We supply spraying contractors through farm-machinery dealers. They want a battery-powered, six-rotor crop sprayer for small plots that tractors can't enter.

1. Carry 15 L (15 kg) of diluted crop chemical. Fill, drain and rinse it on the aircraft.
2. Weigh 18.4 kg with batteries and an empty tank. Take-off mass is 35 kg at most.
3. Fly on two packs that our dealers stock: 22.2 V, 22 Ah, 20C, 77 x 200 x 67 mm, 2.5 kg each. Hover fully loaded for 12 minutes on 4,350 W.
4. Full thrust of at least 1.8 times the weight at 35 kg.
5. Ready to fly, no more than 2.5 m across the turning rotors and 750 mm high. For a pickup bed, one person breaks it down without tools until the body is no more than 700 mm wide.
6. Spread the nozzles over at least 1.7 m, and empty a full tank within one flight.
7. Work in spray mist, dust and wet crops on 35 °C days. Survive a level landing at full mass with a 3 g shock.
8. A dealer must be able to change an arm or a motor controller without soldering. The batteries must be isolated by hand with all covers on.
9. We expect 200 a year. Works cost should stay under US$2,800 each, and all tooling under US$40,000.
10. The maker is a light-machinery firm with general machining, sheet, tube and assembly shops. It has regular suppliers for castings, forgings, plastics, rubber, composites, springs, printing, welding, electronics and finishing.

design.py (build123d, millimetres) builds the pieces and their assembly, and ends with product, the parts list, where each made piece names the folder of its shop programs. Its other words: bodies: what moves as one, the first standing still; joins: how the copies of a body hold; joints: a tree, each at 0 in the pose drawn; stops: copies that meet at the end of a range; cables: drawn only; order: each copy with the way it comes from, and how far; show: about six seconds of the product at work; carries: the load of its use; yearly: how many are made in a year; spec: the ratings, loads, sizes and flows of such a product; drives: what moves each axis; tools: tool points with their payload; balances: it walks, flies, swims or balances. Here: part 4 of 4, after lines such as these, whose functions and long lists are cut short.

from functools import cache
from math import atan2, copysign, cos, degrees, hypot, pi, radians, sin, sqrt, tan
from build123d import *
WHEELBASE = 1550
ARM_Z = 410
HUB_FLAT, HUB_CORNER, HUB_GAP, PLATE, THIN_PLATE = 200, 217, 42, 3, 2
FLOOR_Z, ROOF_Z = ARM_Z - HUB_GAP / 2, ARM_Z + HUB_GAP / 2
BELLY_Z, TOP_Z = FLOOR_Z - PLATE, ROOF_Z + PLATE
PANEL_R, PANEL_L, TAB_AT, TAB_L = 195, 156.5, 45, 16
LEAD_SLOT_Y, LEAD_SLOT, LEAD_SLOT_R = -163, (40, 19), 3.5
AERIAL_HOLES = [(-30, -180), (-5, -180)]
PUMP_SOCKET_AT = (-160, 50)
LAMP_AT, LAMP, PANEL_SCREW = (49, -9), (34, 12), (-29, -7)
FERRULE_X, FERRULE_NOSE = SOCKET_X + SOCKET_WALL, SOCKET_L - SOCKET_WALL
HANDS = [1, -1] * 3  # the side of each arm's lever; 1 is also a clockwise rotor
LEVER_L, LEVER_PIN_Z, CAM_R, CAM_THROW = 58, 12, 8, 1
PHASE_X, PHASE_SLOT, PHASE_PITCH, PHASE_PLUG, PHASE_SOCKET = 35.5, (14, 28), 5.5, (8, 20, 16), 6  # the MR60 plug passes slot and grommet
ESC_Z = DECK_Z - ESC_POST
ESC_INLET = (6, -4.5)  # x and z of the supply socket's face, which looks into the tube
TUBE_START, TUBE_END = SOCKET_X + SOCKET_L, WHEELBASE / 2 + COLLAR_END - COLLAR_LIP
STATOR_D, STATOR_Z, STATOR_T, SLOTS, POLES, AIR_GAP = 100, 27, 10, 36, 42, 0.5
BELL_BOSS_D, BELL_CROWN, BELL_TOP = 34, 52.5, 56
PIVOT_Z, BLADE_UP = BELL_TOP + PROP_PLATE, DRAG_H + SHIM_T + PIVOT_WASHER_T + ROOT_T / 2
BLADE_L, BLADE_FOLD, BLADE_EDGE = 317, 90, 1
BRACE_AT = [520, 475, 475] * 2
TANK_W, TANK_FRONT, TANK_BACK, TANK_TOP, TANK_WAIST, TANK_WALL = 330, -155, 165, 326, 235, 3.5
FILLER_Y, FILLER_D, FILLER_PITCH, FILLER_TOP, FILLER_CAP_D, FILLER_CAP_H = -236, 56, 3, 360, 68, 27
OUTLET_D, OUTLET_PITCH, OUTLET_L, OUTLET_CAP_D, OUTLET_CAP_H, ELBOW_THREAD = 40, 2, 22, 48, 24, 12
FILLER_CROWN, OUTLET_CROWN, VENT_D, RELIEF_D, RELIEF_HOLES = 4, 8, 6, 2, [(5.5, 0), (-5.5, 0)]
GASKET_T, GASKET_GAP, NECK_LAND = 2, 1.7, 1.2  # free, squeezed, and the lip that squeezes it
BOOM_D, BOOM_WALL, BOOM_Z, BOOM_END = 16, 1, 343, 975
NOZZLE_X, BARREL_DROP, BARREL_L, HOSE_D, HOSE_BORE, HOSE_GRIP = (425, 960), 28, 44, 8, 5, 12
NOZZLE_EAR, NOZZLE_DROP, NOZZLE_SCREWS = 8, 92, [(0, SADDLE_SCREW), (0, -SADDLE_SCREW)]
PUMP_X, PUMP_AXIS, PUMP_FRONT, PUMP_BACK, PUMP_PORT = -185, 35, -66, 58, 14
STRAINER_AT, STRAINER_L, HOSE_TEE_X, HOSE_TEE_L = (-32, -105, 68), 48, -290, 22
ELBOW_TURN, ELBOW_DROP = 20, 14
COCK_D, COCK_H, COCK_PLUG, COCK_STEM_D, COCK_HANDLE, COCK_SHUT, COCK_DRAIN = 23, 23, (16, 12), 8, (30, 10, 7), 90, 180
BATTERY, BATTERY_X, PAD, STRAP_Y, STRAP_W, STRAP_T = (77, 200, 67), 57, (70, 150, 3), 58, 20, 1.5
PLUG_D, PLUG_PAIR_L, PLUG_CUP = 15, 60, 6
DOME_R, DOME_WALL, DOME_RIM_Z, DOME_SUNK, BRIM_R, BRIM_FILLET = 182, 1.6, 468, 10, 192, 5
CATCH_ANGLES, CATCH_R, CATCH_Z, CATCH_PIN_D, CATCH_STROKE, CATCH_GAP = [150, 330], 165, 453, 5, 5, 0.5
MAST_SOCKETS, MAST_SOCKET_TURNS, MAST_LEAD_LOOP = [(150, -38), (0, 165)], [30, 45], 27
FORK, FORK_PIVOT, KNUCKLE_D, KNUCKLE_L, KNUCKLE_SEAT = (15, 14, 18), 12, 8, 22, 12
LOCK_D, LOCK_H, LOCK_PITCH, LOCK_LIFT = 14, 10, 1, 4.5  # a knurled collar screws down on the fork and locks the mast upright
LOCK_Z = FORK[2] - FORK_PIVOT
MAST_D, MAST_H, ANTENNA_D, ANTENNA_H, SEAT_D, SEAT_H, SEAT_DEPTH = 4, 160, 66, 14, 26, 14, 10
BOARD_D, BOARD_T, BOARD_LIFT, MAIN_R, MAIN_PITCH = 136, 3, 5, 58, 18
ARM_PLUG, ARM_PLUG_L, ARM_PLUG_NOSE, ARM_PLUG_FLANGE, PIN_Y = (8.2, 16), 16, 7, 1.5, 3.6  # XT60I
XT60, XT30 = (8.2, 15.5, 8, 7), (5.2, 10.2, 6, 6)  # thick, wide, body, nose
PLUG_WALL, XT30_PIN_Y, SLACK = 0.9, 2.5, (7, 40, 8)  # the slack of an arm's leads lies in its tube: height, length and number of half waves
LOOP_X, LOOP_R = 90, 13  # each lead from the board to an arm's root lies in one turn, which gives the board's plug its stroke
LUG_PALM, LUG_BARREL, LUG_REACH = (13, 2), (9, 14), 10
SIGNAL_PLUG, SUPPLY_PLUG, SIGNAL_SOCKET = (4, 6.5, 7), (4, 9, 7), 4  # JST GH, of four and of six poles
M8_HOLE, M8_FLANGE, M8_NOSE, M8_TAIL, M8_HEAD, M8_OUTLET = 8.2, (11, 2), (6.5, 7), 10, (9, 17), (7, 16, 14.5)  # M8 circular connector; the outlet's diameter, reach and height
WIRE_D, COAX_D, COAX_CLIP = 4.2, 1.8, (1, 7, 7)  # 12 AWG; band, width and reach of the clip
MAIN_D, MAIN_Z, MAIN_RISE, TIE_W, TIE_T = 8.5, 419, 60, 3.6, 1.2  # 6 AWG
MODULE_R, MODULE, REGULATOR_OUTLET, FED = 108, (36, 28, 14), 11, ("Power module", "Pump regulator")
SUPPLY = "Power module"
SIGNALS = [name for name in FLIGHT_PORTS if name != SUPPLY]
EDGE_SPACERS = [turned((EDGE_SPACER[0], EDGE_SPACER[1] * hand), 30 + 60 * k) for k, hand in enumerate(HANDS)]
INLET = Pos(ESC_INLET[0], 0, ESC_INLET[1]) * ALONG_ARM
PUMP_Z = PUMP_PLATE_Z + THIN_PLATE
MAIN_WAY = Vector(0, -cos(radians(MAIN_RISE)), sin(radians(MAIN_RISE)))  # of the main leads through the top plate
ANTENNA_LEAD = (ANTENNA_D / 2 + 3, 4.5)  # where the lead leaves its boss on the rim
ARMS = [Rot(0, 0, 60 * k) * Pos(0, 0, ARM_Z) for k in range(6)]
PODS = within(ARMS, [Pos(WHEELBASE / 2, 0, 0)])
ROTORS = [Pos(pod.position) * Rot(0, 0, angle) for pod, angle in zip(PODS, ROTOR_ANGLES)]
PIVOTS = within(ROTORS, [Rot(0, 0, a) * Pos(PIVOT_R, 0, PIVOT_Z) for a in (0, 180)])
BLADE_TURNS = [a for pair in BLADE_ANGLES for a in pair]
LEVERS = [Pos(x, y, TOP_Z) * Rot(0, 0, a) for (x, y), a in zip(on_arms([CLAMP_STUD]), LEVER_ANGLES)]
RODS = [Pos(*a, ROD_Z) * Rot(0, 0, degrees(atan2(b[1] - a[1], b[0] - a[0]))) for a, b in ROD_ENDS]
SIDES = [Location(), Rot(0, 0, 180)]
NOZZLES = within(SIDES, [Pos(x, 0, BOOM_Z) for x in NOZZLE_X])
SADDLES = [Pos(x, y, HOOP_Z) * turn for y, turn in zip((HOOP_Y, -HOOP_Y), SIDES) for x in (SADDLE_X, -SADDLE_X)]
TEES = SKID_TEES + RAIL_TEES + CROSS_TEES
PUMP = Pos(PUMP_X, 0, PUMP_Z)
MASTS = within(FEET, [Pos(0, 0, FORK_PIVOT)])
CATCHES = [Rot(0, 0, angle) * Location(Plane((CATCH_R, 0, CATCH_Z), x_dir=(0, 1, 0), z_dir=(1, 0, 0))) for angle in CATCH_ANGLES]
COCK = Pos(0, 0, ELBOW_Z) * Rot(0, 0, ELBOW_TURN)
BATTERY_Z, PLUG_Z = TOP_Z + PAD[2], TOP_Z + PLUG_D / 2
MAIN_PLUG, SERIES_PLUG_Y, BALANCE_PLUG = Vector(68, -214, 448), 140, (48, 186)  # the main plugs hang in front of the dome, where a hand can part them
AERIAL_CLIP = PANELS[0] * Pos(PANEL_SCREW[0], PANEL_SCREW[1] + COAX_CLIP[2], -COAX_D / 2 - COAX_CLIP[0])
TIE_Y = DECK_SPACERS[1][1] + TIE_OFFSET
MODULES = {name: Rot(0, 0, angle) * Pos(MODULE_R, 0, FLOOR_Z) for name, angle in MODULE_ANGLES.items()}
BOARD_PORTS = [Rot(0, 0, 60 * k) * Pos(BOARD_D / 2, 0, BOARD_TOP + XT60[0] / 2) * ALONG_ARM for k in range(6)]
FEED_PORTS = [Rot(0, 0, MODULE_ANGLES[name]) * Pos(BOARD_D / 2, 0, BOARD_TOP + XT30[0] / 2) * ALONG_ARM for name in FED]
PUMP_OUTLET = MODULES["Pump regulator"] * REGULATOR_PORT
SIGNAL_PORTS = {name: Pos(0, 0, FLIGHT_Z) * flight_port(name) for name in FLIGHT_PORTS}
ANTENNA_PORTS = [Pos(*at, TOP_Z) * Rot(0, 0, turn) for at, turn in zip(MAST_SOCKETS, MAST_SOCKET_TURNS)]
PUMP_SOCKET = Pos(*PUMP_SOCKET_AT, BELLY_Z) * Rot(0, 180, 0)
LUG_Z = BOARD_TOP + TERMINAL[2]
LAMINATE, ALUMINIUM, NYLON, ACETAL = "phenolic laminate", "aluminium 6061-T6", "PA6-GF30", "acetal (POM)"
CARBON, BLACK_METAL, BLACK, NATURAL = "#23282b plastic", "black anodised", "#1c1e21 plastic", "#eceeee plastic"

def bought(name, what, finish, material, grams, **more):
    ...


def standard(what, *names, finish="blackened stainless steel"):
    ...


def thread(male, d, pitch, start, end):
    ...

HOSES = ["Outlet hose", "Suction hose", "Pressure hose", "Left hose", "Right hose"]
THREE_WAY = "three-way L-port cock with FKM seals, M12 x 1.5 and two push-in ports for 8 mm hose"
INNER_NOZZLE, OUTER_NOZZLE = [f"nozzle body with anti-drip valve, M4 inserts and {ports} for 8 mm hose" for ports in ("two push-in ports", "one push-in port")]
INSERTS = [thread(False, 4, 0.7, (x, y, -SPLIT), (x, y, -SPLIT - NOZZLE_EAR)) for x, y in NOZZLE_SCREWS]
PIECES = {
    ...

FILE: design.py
    **bought("Outlet cock", THREE_WAY, BLACK, ACETAL, 18, threads=[thread(True, ELBOW_THREAD, 1.5, (0, 0, 0), (0, 0, OUTLET_CROWN + GASKET_GAP))]),
    **bought("Strainer", "in-line strainer 80 mesh, push-in for 8 mm hose", BLACK, ACETAL, 12),
    **bought("Hose tee", "push-in tee for 8 mm hose", BLACK, ACETAL, 10),
    **bought("Inner nozzle", INNER_NOZZLE, BLACK, "PP", 46, threads=INSERTS),
    **bought("Inner collar", INNER_NOZZLE, "brass", "brass C360", 4),
    **bought("Outer nozzle", OUTER_NOZZLE, BLACK, "PP", 44, threads=INSERTS),
    **bought("Outer collar", OUTER_NOZZLE, "brass", "brass C360", 4),
    **bought("Nozzle cap", "nozzle cap with 110-01 flat-fan tip", "#22b070 plastic", ACETAL, 8),
    **{name: {"bought": "polyurethane hose 8 x 5", "finish": "#dfe2e0 plastic", "material": "TPU", "tube": HOSE_D} for name in HOSES},
    "Boom hose": {"bought": "polyurethane hose 8 x 5, blue", "finish": "#7fc0e0 plastic", "material": "TPU", "tube": HOSE_D},
    **standard("BEARING 6901", "Bearing outer ring", "Bearing inner ring", finish="steel"),
    **standard("ISO2338 3x6", "Ferrule pin", finish="stainless steel"),
    **standard("ISO2338 3x8", "Clamp dowel", finish="stainless steel"),
    **standard("ISO2338 3x12", "Stator dowel", finish="steel"),
    **standard("ISO2338 4x10", "Root key", finish="stainless steel"),
    **standard("INSERT M5x8", "Tank insert", finish="brass"),
    **standard("ISO7380 M3x6", "Pod key screw"),
    **standard("ISO7380 M3x8", "Spacer screw", "Tray screw"),
    **standard("ISO7380 M3x8", "Panel screw", finish="stainless steel"),
    **standard("ISO7380 M3x10", "Catch screw", "Plate screw"),
    **standard("ISO7380 M3x12", "Foot screw"),
    **standard("ISO7380 M3x16", "Board screw", "Hanger pinch screw"),
    **standard("ISO7380 M3x20", "Post screw"),
    **standard("ISO7380 M3x30", "Tee screw"),
    **standard("ISO7380 M4x10", "Root screw", "Hanger screw"),
    **standard("ISO7380 M4x10", "Centre screw", finish="stainless steel"),
    **standard("ISO7380 M4x12", "Saddle screw"),
    **standard("ISO7380 M4x16", "Pump screw", finish="stainless steel"),
    **standard("ISO7380 M4x25", "Pivot screw"),
    **standard("ISO7380 M4x25", "Nozzle screw", finish="stainless steel"),
    **standard("ISO7380 M5x10", "Shaft screw", "Tank screw"),
    **standard("ISO7380 M6x10", "Lug screw", finish="stainless steel"),
    **standard("ISO4762 M3x6", "Cover screw"),
    **standard("ISO4762 M3x8", "Hub screw"),
    **standard("ISO4762 M3x16", "Pinch screw", "Mast screw", finish="stainless steel"),
    **standard("ISO4762 M3x40", "Brace screw", "Controller screw"),
    **standard("ISO4762 M3x50", "Rod screw"),
    **standard("ISO4762 M4x55", "Hoop screw"),
    **standard("ISO10642 M4x10", "Motor screw"),
    **standard("ISO10642 M4x12", "Deck screw", "Hanger post screw"),
    **standard("ISO10511 M3", "Tee nut", "Plate nut", "Hanger pinch nut", "Foot nut", "Mast nut", "Panel nut", finish="stainless steel"),
    **standard("ISO10511 M4", "Hoop nut", "Pump nut", finish="stainless steel"),
    **standard("ISO7040 M5", "Release nut", finish="stainless steel"),
    **standard("ISO4035 M8x1", "Socket nut", finish="stainless steel"),
    **standard("ISO7089 M3", "Tee washer", finish="stainless steel"),
    **standard("ISO7089 M4", "Saddle washer", finish="stainless steel"),
    **standard("DIN137 M3", "Mast washer", finish="stainless steel"),
}


def of(name, *numbers):
    return [f"{name}-{n}" for n in numbers]


def share(name, k, count=1):
    """The k-th run of count copies."""
    return of(name, *range(k * count + 1, (k + 1) * count + 1))


def every(name, count):
    return share(name, 0, count)


def one(name, k=0):
    return f"{name}-{k + 1}"


def blade(j):
    return one("Clockwise blade" if HANDS[j // 2] > 0 else "Anticlockwise blade", j // 4 * 2 + j % 2)


def spot(place, point=(0, 0, 0)):
    return [round(v, 3) for v in (place * Pos(*point)).position]


def way(place, direction):
    return [round(v, 6) for v in (place * Pos(*direction)).position - place.position]


X, Y, Z, BACK, FRONT, BELOW = (1, 0, 0), (0, 1, 0), (0, 0, 1), (-1, 0, 0), (0, -1, 0), (0, 0, -1)
ROTOR_PIECES = {"Motor bell": 1, "Magnet ring": 1, "Motor shaft": 1, "Preload washer": 1, "End washer": 1, "Shaft screw": 1, "Bearing inner ring": 2, "Propeller hub": 1,
                "Hub screw": 4, "Propeller plate": 1, "Centre screw": 1, "Pivot sleeve": 2, "Drag washer": 2, "Drag shim": 2, "Pivot washer": 4, "Pivot screw": 2, "Pivot nut": 2}
MAST_NAMES, COLLAR_NAMES, CATCH_NAMES = ["right mast", "rear mast"], ["right collar", "rear collar"], ["left catch", "right catch"]
BODIES = {
    "frame": ["Bottom plate-1"],
    **{f"rotor {k + 1}": [c for name, count in ROTOR_PIECES.items() for c in share(name, k, count)] for k in range(6)},
    **{f"blade {j + 1}": [blade(j), one("Blade bush", j)] for j in range(12)},
    **{f"lever {k + 1}": share("Release lever", k) for k in range(6)},
    **{name: [one(p, m) for p in ("Mast knuckle", "Mast rod", "Antenna seat", "Antenna")] for m, name in enumerate(MAST_NAMES)},
    **{name: share("Mast collar", m) for m, name in enumerate(COLLAR_NAMES)},
    "dome": ["Dome-1", *every("Dome lug", 4), *every("Dome post", 4), *every("Post screw", 4), *every("Catch tongue", 2)],
    **{name: share("Catch pin", m) for m, name in enumerate(CATCH_NAMES)},
    "cock": ["Cock plug-1"],
    "pump": ["Pump rotor-1"],
    "filler cap": ["Filler cap-1", "Filler gasket-1", "Breather-1"],
}


def hinge(name, on, place, axis, point=(0, 0, 0), **more):
    return {"name": name, "type": "hinge", "on": on, "moves": name, "at": spot(place, point), "axis": way(place, axis), **more}


DOME_LIFT = 260
UNLATCHED = dict.fromkeys(CATCH_NAMES, CATCH_STROKE)
UNLOCKED = dict.fromkeys(COLLAR_NAMES, 360 * LOCK_LIFT / LOCK_PITCH)
DOME_OFF = {**UNLATCHED, "dome": DOME_LIFT}
JOINTS = [
    *[hinge(f"rotor {k + 1}", "frame", ROTORS[k], Z, (0, 0, BELL_TOP)) for k in range(6)],
    *[hinge(f"blade {j + 1}", f"rotor {j // 2 + 1}", PIVOTS[j], Z, (0, 0, BLADE_UP), range=[-BLADE_FOLD - a, BLADE_FOLD - a], holds_by=[one("Pivot washer", 2 * j + 1), blade(j)])
      for j, a in enumerate(BLADE_TURNS)],
    *[hinge(name, "frame", MASTS[m], Y, range=[0, 90], after={COLLAR_NAMES[m]: UNLOCKED[COLLAR_NAMES[m]]}, holds_by=[one("Mast knuckle", m), ("Mast foot-1", "Mast bracket-1")[m]])
      for m, name in enumerate(MAST_NAMES)],
    *[{"name": name, "type": "screw", "on": MAST_NAMES[m], "moves": name, "at": spot(MASTS[m], (0, 0, LOCK_Z)), "axis": Z, "pitch": LOCK_PITCH,
       "range": [0, 360 * (KNUCKLE_L - LOCK_Z) / LOCK_PITCH], "comes_out": True} for m, name in enumerate(COLLAR_NAMES)],
    *[{"name": name, "type": "slide", "on": "frame", "moves": name, "at": spot(catch), "axis": way(catch, Z), "range": [0, CATCH_STROKE]} for name, catch in zip(CATCH_NAMES, CATCHES)],
    {"name": "dome", "type": "slide", "on": "frame", "moves": "dome", "at": [0, 0, DOME_RIM_Z], "axis": Z, "range": [0, DOME_LIFT], "comes_out": True,
     "after": UNLATCHED, "holds_by": ["Catch tongue-1", "Catch pin-1"]},  # its four posts stand in grommets, which locate it and keep it from rattling
    hinge("cock", "frame", COCK, Z, (0, 0, -ELBOW_DROP), range=[0, COCK_DRAIN], holds_by=["Cock plug-1", "Outlet cock-1"]),
    *[hinge(f"lever {k + 1}", "frame", LEVERS[k], FRONT, (0, 0, LEVER_PIN_Z), range=[0, 90], after=DOME_OFF, holds_by=[one("Release lever", k), one("Release seat", k)]) for k in range(6)],
    hinge("pump", "frame", PUMP, Y, (0, 0, PUMP_AXIS)),
    {"name": "filler cap", "type": "screw", "on": "frame", "moves": "filler cap", "at": [0, FILLER_Y, FILLER_TOP], "axis": Z, "pitch": FILLER_PITCH, "range": [0, 2700], "comes_out": True},
]
STOPS = [{"joint": f"blade {j + 1}", "at": end - a, "between": [blade(j), one("Propeller hub", j // 2)]} for j, a in enumerate(BLADE_TURNS) for end in (-BLADE_FOLD, BLADE_FOLD)]

HOSE_RUNS = {"Outlet hose-1": ("Outlet cock-1", "Strainer-1"), "Suction hose-1": ("Strainer-1", "Pump-1"), "Pressure hose-1": ("Pump-1", "Hose tee-1"),
             "Left hose-1": ("Hose tee-1", "Inner nozzle-2"), "Right hose-1": ("Hose tee-1", "Inner nozzle-1"),
             "Boom hose-1": ("Inner nozzle-1", "Outer nozzle-1"), "Boom hose-2": ("Inner nozzle-2", "Outer nozzle-2")}
NOZZLE_BODIES = ["Inner nozzle-1", "Outer nozzle-1", "Inner nozzle-2", "Outer nozzle-2"]
JOINS = [
    *[[one(a, k), one(b, k), how] for k in range(6) for a, b, how in (
        ("Arm clamp", "Arm tube", "clamp"), ("Pod socket", "Arm tube", "clamp"), ("Stator", "Motor base", "glue"), ("Stator dowel", "Motor base", "press"),
        ("Magnet ring", "Motor bell", "glue"), ("Motor shaft", "Motor bell", "press"), ("Root ferrule", "Arm tube", "glue"), ("Root key", "Arm socket", "press"),
        ("Arm plug", "Root ferrule", "glue"), ("Arm receptacle", "Arm socket", "glue"), ("Phase plug", "Speed controller", "press"),
        ("Ferrule pin", "Root ferrule", "press"), ("Controller plug", "Speed controller", "press"), ("Board plug", "Board socket", "press"),
        ("Brace clamp", "Arm tube", "clamp"), ("Brace saddle", "Arm tube", "clamp"))],
    *[[screw, one(into, k), "glue"] for k in range(6) for name, count, into in (
        ("Shaft screw", 1, "Motor shaft"), ("Centre screw", 1, "Propeller hub"), ("Hub screw", 4, "Motor bell"), ("Motor screw", 4, "Motor base")) for screw in share(name, k, count)],
    *[[one(a, j), one(b, j // 2), how] for j in range(12) for a, b, how in (("Bearing outer ring", "Motor base", "glue"), ("Clamp dowel", "Arm clamp", "press"))],
    *[[one("Blade bush", j), blade(j), "overmould"] for j in range(12)],
    *[[socket, "Power board-1", "solder"] for socket in every("Board socket", 6) + every("Feed socket", 2)], *[[name, "Power board-1", "press"] for name in every("Main terminal", 2)],
    *[[plug, socket, "press"] for plug, socket in zip(every("Feed plug", 3), [*every("Feed socket", 2), "Pump regulator-1"])],
    # These plugs also latch
    *[[plug, "Flight controller-1", "press"] for plug in [*every("Signal plug", len(SIGNALS)), "Supply plug-1"]],
    *[[one("Antenna plug", m), one("Antenna socket", m), "press"] for m in range(2)], ["Pump plug-1", "Pump socket-1", "press"],
    *[[one("Rod eye", j), one("Brace rod", j // 2), "glue"] for j in range(8)],
    *[[one(a, j), one(b, j // 2), how] for j in range(4) for a, b, how in (
        ("Skid sleeve", "Skid", "press"), ("Sleeve ring", "Skid", "press"), ("Plate clip", "Cross tube", "clamp"), ("Skid plug", "Skid", "press"), ("Boom hanger", "Boom half", "clamp"))],
    *[[one("Tube cap", 4 + j), one("Boom half", j // 2), "clamp"] for j in range(4)],
    # The straps close by hook and loop
    *[[one("Battery strap", j), held, "tie"] for j in range(4) for held in (one("Battery", j // 2), "Battery deck-1")],
    ["Cable tie-1", one("Hub spacer", len(EDGE_SPACERS) + 1), "tie"],
    *[[one("Nozzle cap", j), body, "press"] for j, body in enumerate(NOZZLE_BODIES)],  # a quarter-turn bayonet on a seal
    *[[name, end, "press"] for name, ends in HOSE_RUNS.items() for end in ends],  # each socket has a toothed collet and an O-ring
    *[[one(a, m), one(b, m), "glue"] for m in range(2) for a, b in (("Mast rod", "Mast knuckle"), ("Antenna seat", "Mast rod"))],
    ["Hatch seal-1", "Battery deck-1", "glue"],
    *[[name, "Dome-1", "glue"] for name in every("Dome lug", 4) + every("Catch tongue", 2)],
    ["Filler neck-1", "Tank-1", "weld"], ["Outlet neck-1", "Tank-1", "weld"], *[[boss, "Tank-1", "weld"] for boss in every("Tank boss", 4)],
    *[[one("Tank insert", j), one("Tank boss", j), "press"] for j in range(4)],
    # Double-sided foam tape, which peels off for service
    *[[one(name), "Bottom plate-1", "glue"] for name in MODULES],
    *[[a, b, "glue"] for m in range(2) for a, b in ((one("Antenna", m), one("Antenna seat", m)), (one("Battery pad", m), "Battery deck-1"))],
    ["Damping pad-1", "Tray-1", "glue"], ["Flight controller-1", "Damping pad-1", "glue"], ["Status lamp-1", "Front panel-1", "glue"],
    # The rear plugs lie on the plate, held by their leads
    *[[name, "Top plate-1", "rests"] for name in ("Red plug-2", "Balance plug-1", "Balance plug-2")],
]


def put(copies, direction=None, travel=30, place=Location()):
    step = {"put": [copies] if isinstance(copies, str) else copies}
    return {**step, "from": way(place, direction), "travel": travel} if direction else step


def routed(copy, *moves):
    return {"put": [copy], "path": [list(move) for move in moves]}


def plugged(copy, port, depth, approach=(0, 0, 60)):
    """On its lead to the socket's mouth, then straight in."""
    return routed(copy, way(port, (0, 0, depth)), approach)


def threaded(copies):
    return {"put": copies, "in_place": "threaded"}


def group(name, *steps):
    return {"group": name, "steps": list(steps)}


def root_steps(k):
    return [
        group(f"clamp {k}", put(one("Arm clamp", k)), put(share("Clamp dowel", k, 2), BELOW)), put(f"@clamp {k}", Z),
        group(f"socket {k}", put(one("Arm socket", k)), put(one("Root key", k), BELOW), put(one("Arm receptacle", k), BACK, 30, ARMS[k])), put(f"@socket {k}", Z),
    ]


def drive_steps(k):
    """One motor, built up in its upturned bell, and then on its pod and arm."""
    pod, outer, inner = PODS[k], share("Bearing outer ring", k, 2), share("Bearing inner ring", k, 2)
    posts = [] if k % 3 else [put(share("Hanger post", k // 3, 2), BELOW), put(share("Hanger post screw", k // 3, 2), Z)]
    return [
        group(f"base {k}", put(one("Motor base", k)), put([outer[0], inner[0]], BELOW), put([outer[1], inner[1]], Z), put(one("Stator dowel", k), Z), put(one("Stator", k), Z)),
        group(f"motor {k}", put(one("Motor bell", k)), put(one("Motor shaft", k), Z, 45), put(one("Magnet ring", k), BELOW), put(one("Preload washer", k), BELOW, 40),
              put(f"@base {k}", BELOW, 45), put(one("End washer", k), BELOW), put(one("Shaft screw", k), BELOW)),
        group(f"tube {k}", put(one("Root ferrule", k)), put(one("Arm plug", k), X, 40, pod), put(one("Arm tube", k), X, 30, pod), put(one("Ferrule pin", k), BELOW)),
        group(f"arm {k}", put(one("Pod socket", k)), put(one("Pod deck", k), Z), put(share("Deck screw", k, 4), Z), put(one("Phase grommet", k), Z), *posts,
              put(f"@motor {k}", Z), put(share("Motor screw", k, 4), BELOW, 50), put(one("Phase plug", k), BELOW), put(share("Controller post", k, 2), BELOW),
              put(one("Speed controller", k), BELOW, 50), put(share("Controller screw", k, 2), BELOW, 50), put(f"@tube {k}", BACK, 90, pod), put(one("Pod key screw", k), BELOW),
              put(share("Pinch screw", k, 2), Y, 50, pod), plugged(one("Controller plug", k), pod * INLET, -XT60[3] - 1, way(pod, (0, -60, 0))),
              put(one("Pod cover", k), BELOW, 60), put(share("Cover screw", k, 4), BELOW, 60)),
        put(f"@arm {k}", X, 100, pod),
    ]


def propeller_steps(k):
    washers, blades = share("Pivot washer", k, 4), (2 * k, 2 * k + 1)
    return [
        *[group(f"blade {j}", put(one("Blade bush", j)), put(blade(j), Z)) for j in blades],
        group(f"propeller {k}", put(one("Propeller hub", k)), put(share("Pivot sleeve", k, 2), Z), put(share("Drag washer", k, 2), Z), put(share("Drag shim", k, 2), Z), put(washers[0::2], Z),
              *[put(f"@blade {j}", Z) for j in blades], put(washers[1::2], Z), put(one("Propeller plate", k), Z), put(one("Centre screw", k), Z),
              put(share("Pivot screw", k, 2), Z), put(share("Pivot nut", k, 2), BELOW)),
        put(f"@propeller {k}", Z), put(share("Hub screw", k, 4), Z),
    ]


def tee_steps(t):
    halves, tee = share("Leg tee", t, 2) if t < 8 else share("Cross tee", t - 8, 2), TEES[t]
    return [put(halves[0], Z, 15, tee), put(halves[1], BELOW, 15, tee), put(share("Tee washer", 2 * t, 2), Z, 12, tee), put(share("Tee screw", t, 2), Z, 35, tee),
            put(share("Tee washer", 2 * t + 1, 2), BELOW, 12, tee), put(share("Tee nut", t, 2), BELOW, 12, tee)]


def boom_steps(m):
    """Half a boom with its hangers and nozzles, slid in under the arm and lifted to it."""
    steps = [put(one("Boom half", m))]
    for j in (2 * m, 2 * m + 1):
        steps += [put(one("Boom hanger", j), X, BOOM_END - BRACE_AT[0] + 20, SIDES[m]), put(one("Hanger pinch screw", j), FRONT, 30, SIDES[m]), put(one("Hanger pinch nut", j), Y, 20, SIDES[m])]
    for j, collars in ((2 * m, share("Inner collar", m, 2)), (2 * m + 1, share("Outer collar", m))):
        steps += [put([NOZZLE_BODIES[j], *collars], BELOW), put(one("Tube cap", 4 + j), Z), put(share("Nozzle screw", j, 2), Z, 40), put(one("Nozzle cap", j), BELOW)]
    return [group(f"boom {m}", *steps), routed(f"@boom {m}", (0, 0, -40), way(SIDES[m], (BOOM_END, 0, 0)))]


def mast_steps(m):
    return [put(one("Mast knuckle", m), Z), put(one("Mast screw", m), Y, 30, MASTS[m]), put(one("Mast washer", m), FRONT, 15, MASTS[m]), put(one("Mast nut", m), FRONT, 15, MASTS[m]),
            put(one("Mast collar", m), Z)]


# What comes from below is fitted with the airframe on its back.
ORDER = [
    put("Bottom plate-1"), put(of("Grommet", 5, 6), Z), put("Pump socket-1", BELOW), put("Socket nut-3", Z), *[step for k in range(6) for step in root_steps(k)], put(share("Root screw", 0, 24), BELOW),
    put(every("Hub spacer", 12), Z), put(share("Spacer screw", 0, 12), BELOW),
    group("board", put("Power board-1"), put(every("Board socket", 6) + every("Feed socket", 2), Z), put(every("Main terminal", 2), Z)),
    put(every("Board screw", 4), BELOW), put(every("Board spacer", 4), Z), put("@board", Z), put(every("Tray post", 4), Z), put("Tray-1", Z), put(every("Tray screw", 4), Z),
    put("Damping pad-1", Z), put("Flight controller-1", Z), put([one(name) for name in MODULES], Z),
    put(every("Main lug", 2), Z), put(every("Lug screw", 2), Z), {"put": ["Cable tie-1"], "in_place": "tied"}, put("Feed plug-3", Z),
    *[plugged(plug, port, XT60[3] + 1) for plug, port in zip(every("Board plug", 6) + every("Feed plug", 2), BOARD_PORTS + FEED_PORTS)],
    put(every("Hoop screw", 8), Z, 60), put(every("Hoop saddle", 4), BELOW, 60), put(every("Hoop", 2), BELOW), put(every("Tube cap", 4), BELOW), put(every("Hoop nut", 8), BELOW),
    group("front panel", put("Front panel-1"), put("Status lamp-1", Y), put("Panel screw-1", FRONT), put("Aerial clip-1", Y), put("Panel nut-1", Y)),
    put("@front panel", Z, 50), put(every("Edge panel", 5), Z, 50),
    group("top plate", put("Top plate-1"), put(["Mast foot-1", "Mast bracket-1"], Z), put(every("Foot screw", 6), Z), put(every("Foot nut", 6), BELOW), put([*every("Grommet", 4), "Lead grommet-1"], Z),
          put(every("Antenna socket", 2), Z), put(every("Socket nut", 2), BELOW), put(every("Catch block", 2), Z), put(every("Catch screw", 4), BELOW), *mast_steps(0), *mast_steps(1)),
    put("@top plate", Z), put(share("Root screw", 1, 24), Z), put(share("Spacer screw", 2, 6), Z),
    *[plugged(one("Signal plug", j), SIGNAL_PORTS[name], SIGNAL_SOCKET + 1) for j, name in enumerate(SIGNALS)],
    plugged("Supply plug-1", SIGNAL_PORTS[SUPPLY], SIGNAL_SOCKET + 1),
    *[put([one(name, k) for name in ("Release stud", "Release lever", "Release seat")], Z, 70) for k in range(6)], put(every("Release nut", 6), BELOW, 12),
    *[step for k in range(6) for step in drive_steps(k)],
    put(every("Brace clamp", 6), Z), put(every("Brace saddle", 6), BELOW), put(every("Brace screw", 4), Z, 60), put(every("Rod screw", 8), Z, 60),
    *[step for j in range(4) for step in (group(f"rod {j}", put(one("Brace rod", j)), put(one("Rod eye", 2 * j), BACK, 30, RODS[j]), put(one("Rod eye", 2 * j + 1), X, 30, RODS[j])), put(f"@rod {j}", BELOW))],
    group("tank", put("Tank-1"), put("Filler neck-1", Z), put("Outlet neck-1", BELOW), put(every("Tank boss", 4), Z), put(every("Tank insert", 4), Z), put(every("Tank hanger", 4), Z),
          put(every("Tank screw", 4), Z), put("Outlet gasket-1", BELOW), put("Outlet cap-1", BELOW), put("Elbow seal-1", BELOW), put(["Outlet cock-1", "Cock plug-1"], BELOW)),
    put("@tank", BELOW, 400), *[put(share(name, j, 2), Y, 20, SADDLES[j]) for j in range(4) for name in ("Saddle washer", "Saddle screw")],
    *[group(f"cross {j}", put(one("Cross tube", j)), put(one("Plate clip", 2 * j + 1), BACK, 160), put(one("Plate clip", 2 * j), BACK, 50)) for j in range(2)],
    group("cradle", put("Pump plate-1"), put("@cross 0", BELOW), put("@cross 1", BELOW), put(every("Plate screw", 4), Z), put(every("Plate nut", 4), BELOW),
          put(["Pump-1", "Pump rotor-1"], Z), put(every("Pump screw", 4), Z), put(every("Pump nut", 4), BELOW)),
    put(every("Rail", 2), BELOW), *[step for t in range(4, 8) for step in tee_steps(t)], put("@cradle", BELOW, 200), *[step for t in range(8, 12) for step in tee_steps(t)],
    plugged("Pump plug-1", PUMP_SOCKET, M8_NOSE[1] + 1, (-60, 0, 0)), put(every("Skid", 2), BELOW), *[step for t in range(4) for step in tee_steps(t)],
    *[put(of(name, *ends), side, 130) for name in ("Sleeve ring", "Skid sleeve", "Skid plug") for ends, side in (((1, 4), Y), ((2, 3), FRONT))],
    *boom_steps(0), *boom_steps(1), put(every("Rod nut", 8), BELOW, 10), put(every("Hanger screw", 4), BELOW, 20),
    # The hoses bend as they are pushed home
    threaded(["Outlet hose-1", "Pressure hose-1", "Boom hose-1", "Boom hose-2"]), put("Strainer-1", BACK, 20), routed("Hose tee-1", (0, 0, HOSE_GRIP + 0.5), (0, -40, 0)),
    threaded(["Suction hose-1", "Left hose-1", "Right hose-1"]),
    group("filler cap", put("Filler cap-1"), put("Filler gasket-1", BELOW), put("Breather-1", Z)), put("@filler cap", Z),
    *[step for k in range(6) for step in propeller_steps(k)],
    group("deck", put("Battery deck-1"), {"put": ["Hatch seal-1"], "in_place": "wound"}, put(every("Battery pad", 2), Z), put(every("Battery", 2), Z), threaded(every("Battery strap", 4))),
    put("@deck", Z), put(share("Spacer screw", 3, 6), Z, 80), put([*every("Red plug", 2), "Black plug-1", *every("Balance plug", 2)], Z, 80),
    group("dome", put("Dome-1"), *[step for j in range(4) for step in (
        group(f"leg {j}", put(one("Dome lug", j)), put(one("Dome post", j), BELOW), put(one("Post screw", j), Z)), put(f"@leg {j}", BELOW, 40))], put(every("Catch tongue", 2), BELOW, 40)),
    put(every("Mast rod", 2), Z), put(every("Antenna seat", 2), Z), put(every("Antenna", 2), Z), put(every("Antenna plug", 2), Z),
    put("@dome", Z, 200), *[put([one("Catch body", m), one("Catch pin", m)], Z, 50, catch) for m, catch in enumerate(CATCHES)],
]


def lead(d, colour, stations, place=Location()):
    """Stations are (point, direction), or (point, direction, body) off the frame."""
    return {"d": d, "finish": f"{colour} rubber", "through": [[s[2] if len(s) > 2 else "frame", spot(place, s[0]), way(place, Vector(s[1]).normalized())] for s in stations]}


def leaving(port, depth, side=0, up=0):
    """The station at which a lead leaves a plug along its axis."""
    return spot(port, (-up, side, depth)), way(port, Z)


def entering(port, depth, side=0):
    return spot(port, (0, side, depth)), way(port, BELOW)


def to_flight_controller(name):
    return [entering(SIGNAL_PORTS[name], depth) for depth in (SIGNAL_PLUG[2] + 3, SIGNAL_PLUG[2] - 1)]

def arm_leads(k):
    """All three leads part at the arm's root and at the controller, and have slack to lower it out of its pod."""
    arm, cup, (height, length, count) = ARMS[k], ARM_PLUG_L - PLUG_CUP, SLACK
    inner, outer, end = FERRULE_X - cup, FERRULE_X + cup, WHEELBASE / 2 + ESC_INLET[0] - XT60[2]
    waves = [(TUBE_END - length * (count + 1 - j), height * (-1) ** j) for j in range(count + 1)]

    def along(side, up, *points):
        return [(spot(arm, (x, side, z + up)), way(arm, X)) for x, z in points]

    def in_tube(side, up):
        return along(side, up, (outer, 0), *waves, (TUBE_END, 0), (end, ESC_INLET[1]), (end + 3, ESC_INLET[1]))

    def service_loop(side):
        """It turns away from the other lead, and rises from the board's plug to the arm's axis."""
        hand, rise = copysign(1, side), ARM_Z - BOARD_PORTS[k].position.Z
        return [(spot(arm, (LOOP_X + LOOP_R * sin(a), side + hand * LOOP_R * (1 - cos(a)), rise * (a / (2 * pi) - 1))),
                 way(arm, (cos(a), hand * sin(a), rise / (2 * pi * LOOP_R) if 0 < a < 2 * pi else 0))) for a in map(radians, range(0, 361, 90))]

    from_controller = [leaving(SIGNAL_PORTS[f"arm {k + 1}"], depth) for depth in (SIGNAL_PLUG[2] - 1, SIGNAL_PLUG[2] + 3)]
    return [
        *[lead(WIRE_D, colour, stations) for colour, y in (("red", PIN_Y), ("black", -PIN_Y)) for stations in (
            [*[leaving(BOARD_PORTS[k], XT60[2] + XT60[3] - depth, y) for depth in (PLUG_CUP, 0)], *service_loop(y), *along(y, 0, (inner, 0))], in_tube(y, 0))],
        lead(2.5, "white", [*from_controller, *along(0, 2.5, (BOARD_D / 2, 7), (inner - 10, 0), (inner, 0))]),
        lead(2.5, "white", in_tube(0, 2.5)),
        *[lead(WIRE_D, "black", [((PHASE_X, y, ESC_Z - PHASE_SOCKET + PHASE_PLUG[2] - PLUG_CUP), Z), ((PHASE_X, y, STATOR_Z), Z)], PODS[k]) for y in (-PHASE_PITCH, 0, PHASE_PITCH)],
    ]


def battery_leads(s, colour, other):
    x, end, half, bend = s * MAIN_PITCH / 2, BATTERY[1] / 2, PLUG_PAIR_L / 2, 28
    (plug_x, plug_y, plug_z), out, back = MAIN_PLUG, (s, 0, 0), (-s, 0, 0)
    near, far, run = s * (plug_x - half), s * (plug_x + half), bend * sin(radians(MAIN_RISE))
    return [
        lead(MAIN_D, colour, [*[((x, -MAIN_R - LUG_REACH - depth, LUG_Z + LUG_BARREL[0] / 2 - 0.5), FRONT) for depth in (PLUG_CUP, LUG_BARREL[1])], ((x, TIE_Y, MAIN_Z), FRONT),
                              ((x, LEAD_SLOT_Y + run, MAIN_Z), FRONT), ((x, LEAD_SLOT_Y, ROOF_Z + PLATE / 2), MAIN_WAY), ((x, LEAD_SLOT_Y - run, plug_z - 1), FRONT),
                              ((near, plug_y, plug_z), out), ((near + s * PLUG_CUP, plug_y, plug_z), out)]),
        lead(MAIN_D, colour, [((s * 60, end, 490), Y), ((s * 34.5, end + 31, 473), (-3 * s, 0, -2)), ((x, end, 456), FRONT), ((x, -end, 456), FRONT), ((s * 45, -135, 459), out),
                              ((far, plug_y + 2 * bend + 6, 459), out), ((far + s * (bend + 3), plug_y + bend + 3, 454), FRONT), ((far, plug_y, plug_z), back), ((far - s * PLUG_CUP, plug_y, plug_z), back)]),
        lead(MAIN_D, other, [((s * 66, end, 456), Y), ((s * half, SERIES_PLUG_Y, PLUG_Z), back)]),
        lead(4, "white", [((s * 76, end, 474), Y), ((s * 62, 145, 456), (-s * 0.4, 1, -0.5)), ((s * BALANCE_PLUG[0], BALANCE_PLUG[1] - 4, TOP_Z + 2.5), Y)]),
    ]


def module_leads(name):
    """Its signal lead ends at the flight controller, and its supply, if it has its own, at the board."""
    module, top = MODULES[name], MODULE[2]

    def over(*stations):
        return [(spot(module, point), way(module, heading)) for point, heading in stations]

    feeds = [lead(2.2, colour, [*[leaving(FEED_PORTS[FED.index(name)], XT30[2] + XT30[3] - depth, y) for depth in (4, 0)], *over(((-21, y, top + 3), Z), ((-13, y, top + 11), X), ((-5, y, top + 3), BELOW), ((-5, y, top), BELOW))])
             for colour, y in (("red", -XT30_PIN_Y), ("black", XT30_PIN_Y)) if name in FED]
    return [*feeds, lead(3, "grey", [*over(((0, 0, top), Z), ((-16, 0, top + 19), BACK)), *to_flight_controller(name)])]


def pump_leads(colour, d):
    """From the regulator's plug to the socket in the floor, and from the plug under it to the pump."""
    (x, y), (_, reach, z), top = PUMP_SOCKET_AT, M8_OUTLET, XT30[2] + XT30[3]
    return [lead(2.2, colour, [*[(spot(PUMP_OUTLET, (0, -2 * d, up)), Z) for up in (top - 4, top)], ((-135, 56 + d, 425), BACK), ((x, y + d, BELLY_Z + M8_TAIL + 4), BELOW), ((x, y + d, BELLY_Z + M8_TAIL - 2), BELOW)]),
            lead(2.2, colour, [*[((x - out, y + d, BELLY_Z - z), BACK) for out in (reach - 4, reach)], ((-196, y + d, 345), BELOW), ((PUMP_X + 3 * d, 88, 215), BELOW),
                               ((PUMP_X + 3 * d, PUMP_BACK, PUMP_Z + PUMP_AXIS + 12), FRONT)])]


def aerial(name, side, stations, hole, tip):
    """A radio's coaxial lead, which ends in a whip under the hub."""
    start = (spot(MODULES[name], (-6, side * MODULE[1] / 2, 7)), way(MODULES[name], (0, side, 0)))
    bend = Vector(tip) + (Vector(*hole, BELLY_Z) - Vector(tip)) * 0.4
    out = Vector(tip) - bend
    return [lead(COAX_D, "grey", [start, *stations, ((*hole, BELLY_Z + 1), BELOW), (bend, out)]), lead(3, "black", [(bend, out), (tip, out)])]


def antenna_leads(m, on_mast, on_hub, in_hub):
    """The lead leaves the mast along the pivot's axis, so that folding twists it and doesn't pull it, and plugs in on the top plate."""
    foot, port, (out, z) = Pos(MASTS[m].position), ANTENNA_PORTS[m], ANTENNA_LEAD
    loop = [((0, out - 2, MAST_H + z), Y), ((0, out + 9, MAST_H + z - 10), BELOW)]
    mast = [(spot(foot, point), heading, MAST_NAMES[m]) for point, heading in loop + on_mast]
    plug = [(spot(port, (M8_OUTLET[1] - depth, 0, M8_OUTLET[2])), way(port, BACK)) for depth in (0, 4)]
    return [lead(3, "black", [*mast, (spot(MASTS[m], (0, -MAST_LEAD_LOOP, 0)), way(MASTS[m], FRONT)), *on_hub, *plug]),
            lead(3, "black", [(spot(port, (0, 0, 2 - M8_TAIL)), BELOW), *in_hub, *to_flight_controller(MAST_NAMES[m].replace("mast", "antenna"))])]


# Rails: 44.4 V, 98 A in loaded hover and 300 A for ten seconds (the packs give 440 A), from two 22.2 V packs in series
#   through 300 A bullet plugs and 6 AWG leads (26 K warmer after those ten seconds) to ring lugs on the varnished power board.
#   The two plugs in front of the dome are the isolator.
#   Each motor: a 60 A fuse and a keyed plug on the board, a keyed plug at the arm's root, a 12 AWG pair through the arm, a keyed plug on a controller set to 50 A,
#   a keyed plug and three 12 AWG phase leads; a white lead from the flight controller commands it, through the same plugs at root and controller.
# 5 V 3 A from the power module (fused on the board): flight controller, and through it receiver, data link, status lamp and both antennas.
#   The module's lead has a six-pole plug, with two contacts for 5 V and two for ground.
#   Each has its own socket on the flight controller; the antennas also part at sealed plugs on the top plate.
# 12 V 5 A from the pump regulator (fused on the board, commanded by the flight controller): pump, through a sealed plug under the hub.
# No encoders, brakes or stop button: the controllers sense the windings and the handset disarms them.
CABLES = [
    *[c for k in range(6) for c in arm_leads(k)], *battery_leads(1, "red", "black"), *battery_leads(-1, "black", "red"),
    *[c for name in MODULES for c in module_leads(name)], *pump_leads("red", 1.3), *pump_leads("black", -1.3),
    lead(3, "black", [((LAMP_AT[0] - 8, THIN_PLATE / 2 - PANEL_R + 7, ARM_Z + LAMP_AT[1]), Y), ((24, -125, 424), Y), ((0, -68, 425), Y), *to_flight_controller("lamp")]),
    *antenna_leads(0, [((-2, 9, 105), (0, -0.2, -1)), ((-5, 3, 45), BELOW), ((-12, 0, 16), (-0.4, 0, -1))], [], [((134, -40, 413), BACK), ((100, -38, 421), BACK), ((55, -15, 422), (-1, 0.3, 0))]),
    *antenna_leads(1, [((-7, 3, 105), (0, -0.4, -1)), ((0, -6, 65), (0.3, 0, -1)), ((13, -3, 25), BELOW)], [((40, 212, 448), FRONT)], [((-4, 148, 413), (-0.3, -1, 0)), ((-9, 113, 419), FRONT)]),
    *aerial("Receiver", -1, [((36, -108, 393), (-1, -0.8, 0)), ((-26, -168, 398), (-0.3, -1, 0))], AERIAL_HOLES[0], (-92, -205, 322)),
    *aerial("Data link", 1, [((-44, -100, 394), (1, -0.8, 0)), ((-30, -132, 396), FRONT), ((-46, -178, 408), FRONT), *[(spot(AERIAL_CLIP, (x, 0, 0)), X) for x in (-4, 4)],
                             ((-9, -184, 402), (0.6, 0.5, -1))], AERIAL_HOLES[1], (60, -196, 345)),
]

SPIN = {f"rotor {k + 1}": -1440 * hand for k, hand in enumerate(HANDS)}
product = {
    "name": "Six-rotor 15 L crop sprayer",
    "yearly": 200,
    "pieces": PIECES,
    "bodies": BODIES,
    "joins": JOINS,
    "joints": JOINTS,
    "stops": STOPS,
    # 0.095 N m an ampere at 100 rpm/V, 50 A at most. Loaded hover takes 2.1 N m at 2840 rpm; 44.4 V gives 118 N a rotor at 4030 rpm.
    "drives": [*[{"joint": f"rotor {k + 1}", "by": [one("Stator", k), one("Magnet ring", k)], "rated": 2.6, "peak": 4.7, "speed": 25200} for k in range(6)],
               {"joint": "pump", "by": ["Pump-1", "Pump rotor-1"], "rated": 0.06, "peak": 0.15, "speed": 18000}],
    "tools": [{"on": "Tank-1", "at": [0, 0, TANK_WAIST], "payload_kg": 15}],
    "balances": True,
    "carries": [{"on": ["Tank-1"], "newtons": 150}],
    "cables": CABLES,
    "order": ORDER,
    "show": [{"move": {**UNLATCHED, "cock": COCK_SHUT}, "seconds": 0.4}, {"move": {"dome": DOME_LIFT}, "seconds": 0.8}, {"move": {"dome": 0}, "seconds": 0.7},
             {"move": {**dict.fromkeys(CATCH_NAMES, 0), "cock": 0, **{f"blade {j + 1}": -a for j, a in enumerate(BLADE_TURNS)}}, "seconds": 0.8},
             {"light": True, "move": {**SPIN, "pump": 2880}, "seconds": 3.4, "steady": True}],
    "spec": {"grams": 18400, "volts": 44.4, "watts": 4350, "run_hours": 0.2,
             # The tank breathes and bears only its head of liquid; the pump works at 3 bar.
             "loads": [{"in": "Tank-1", "bar": 0.03}],
             "flows": [{"of": "water", "bar": 0.03, "in": [0, FILLER_Y, FILLER_TOP - 5], "out": spot(PUMP, (PUMP_PORT, PUMP_FRONT + HOSE_GRIP + 3, PUMP_AXIS)), "bore": 4,
                        "open": {"cock": 0}, "shut": {"cock": COCK_SHUT}},
                       {"of": "water", "bar": 0.03, "in": [0, FILLER_Y, FILLER_TOP - 5], "out": spot(COCK, (0, HOSE_TEE_L - 3, -ELBOW_DROP)), "bore": 4,
                        "open": {"cock": COCK_DRAIN}, "shut": {"cock": 0}},
                       *[{"of": "water", "bar": 3, "in": spot(PUMP, (-PUMP_PORT, PUMP_FRONT + HOSE_GRIP + 3, PUMP_AXIS)), "out": spot(nozzle, (0, 0, -NOZZLE_DROP - 5)), "bore": 3}
                         for nozzle in NOZZLES]]},
}
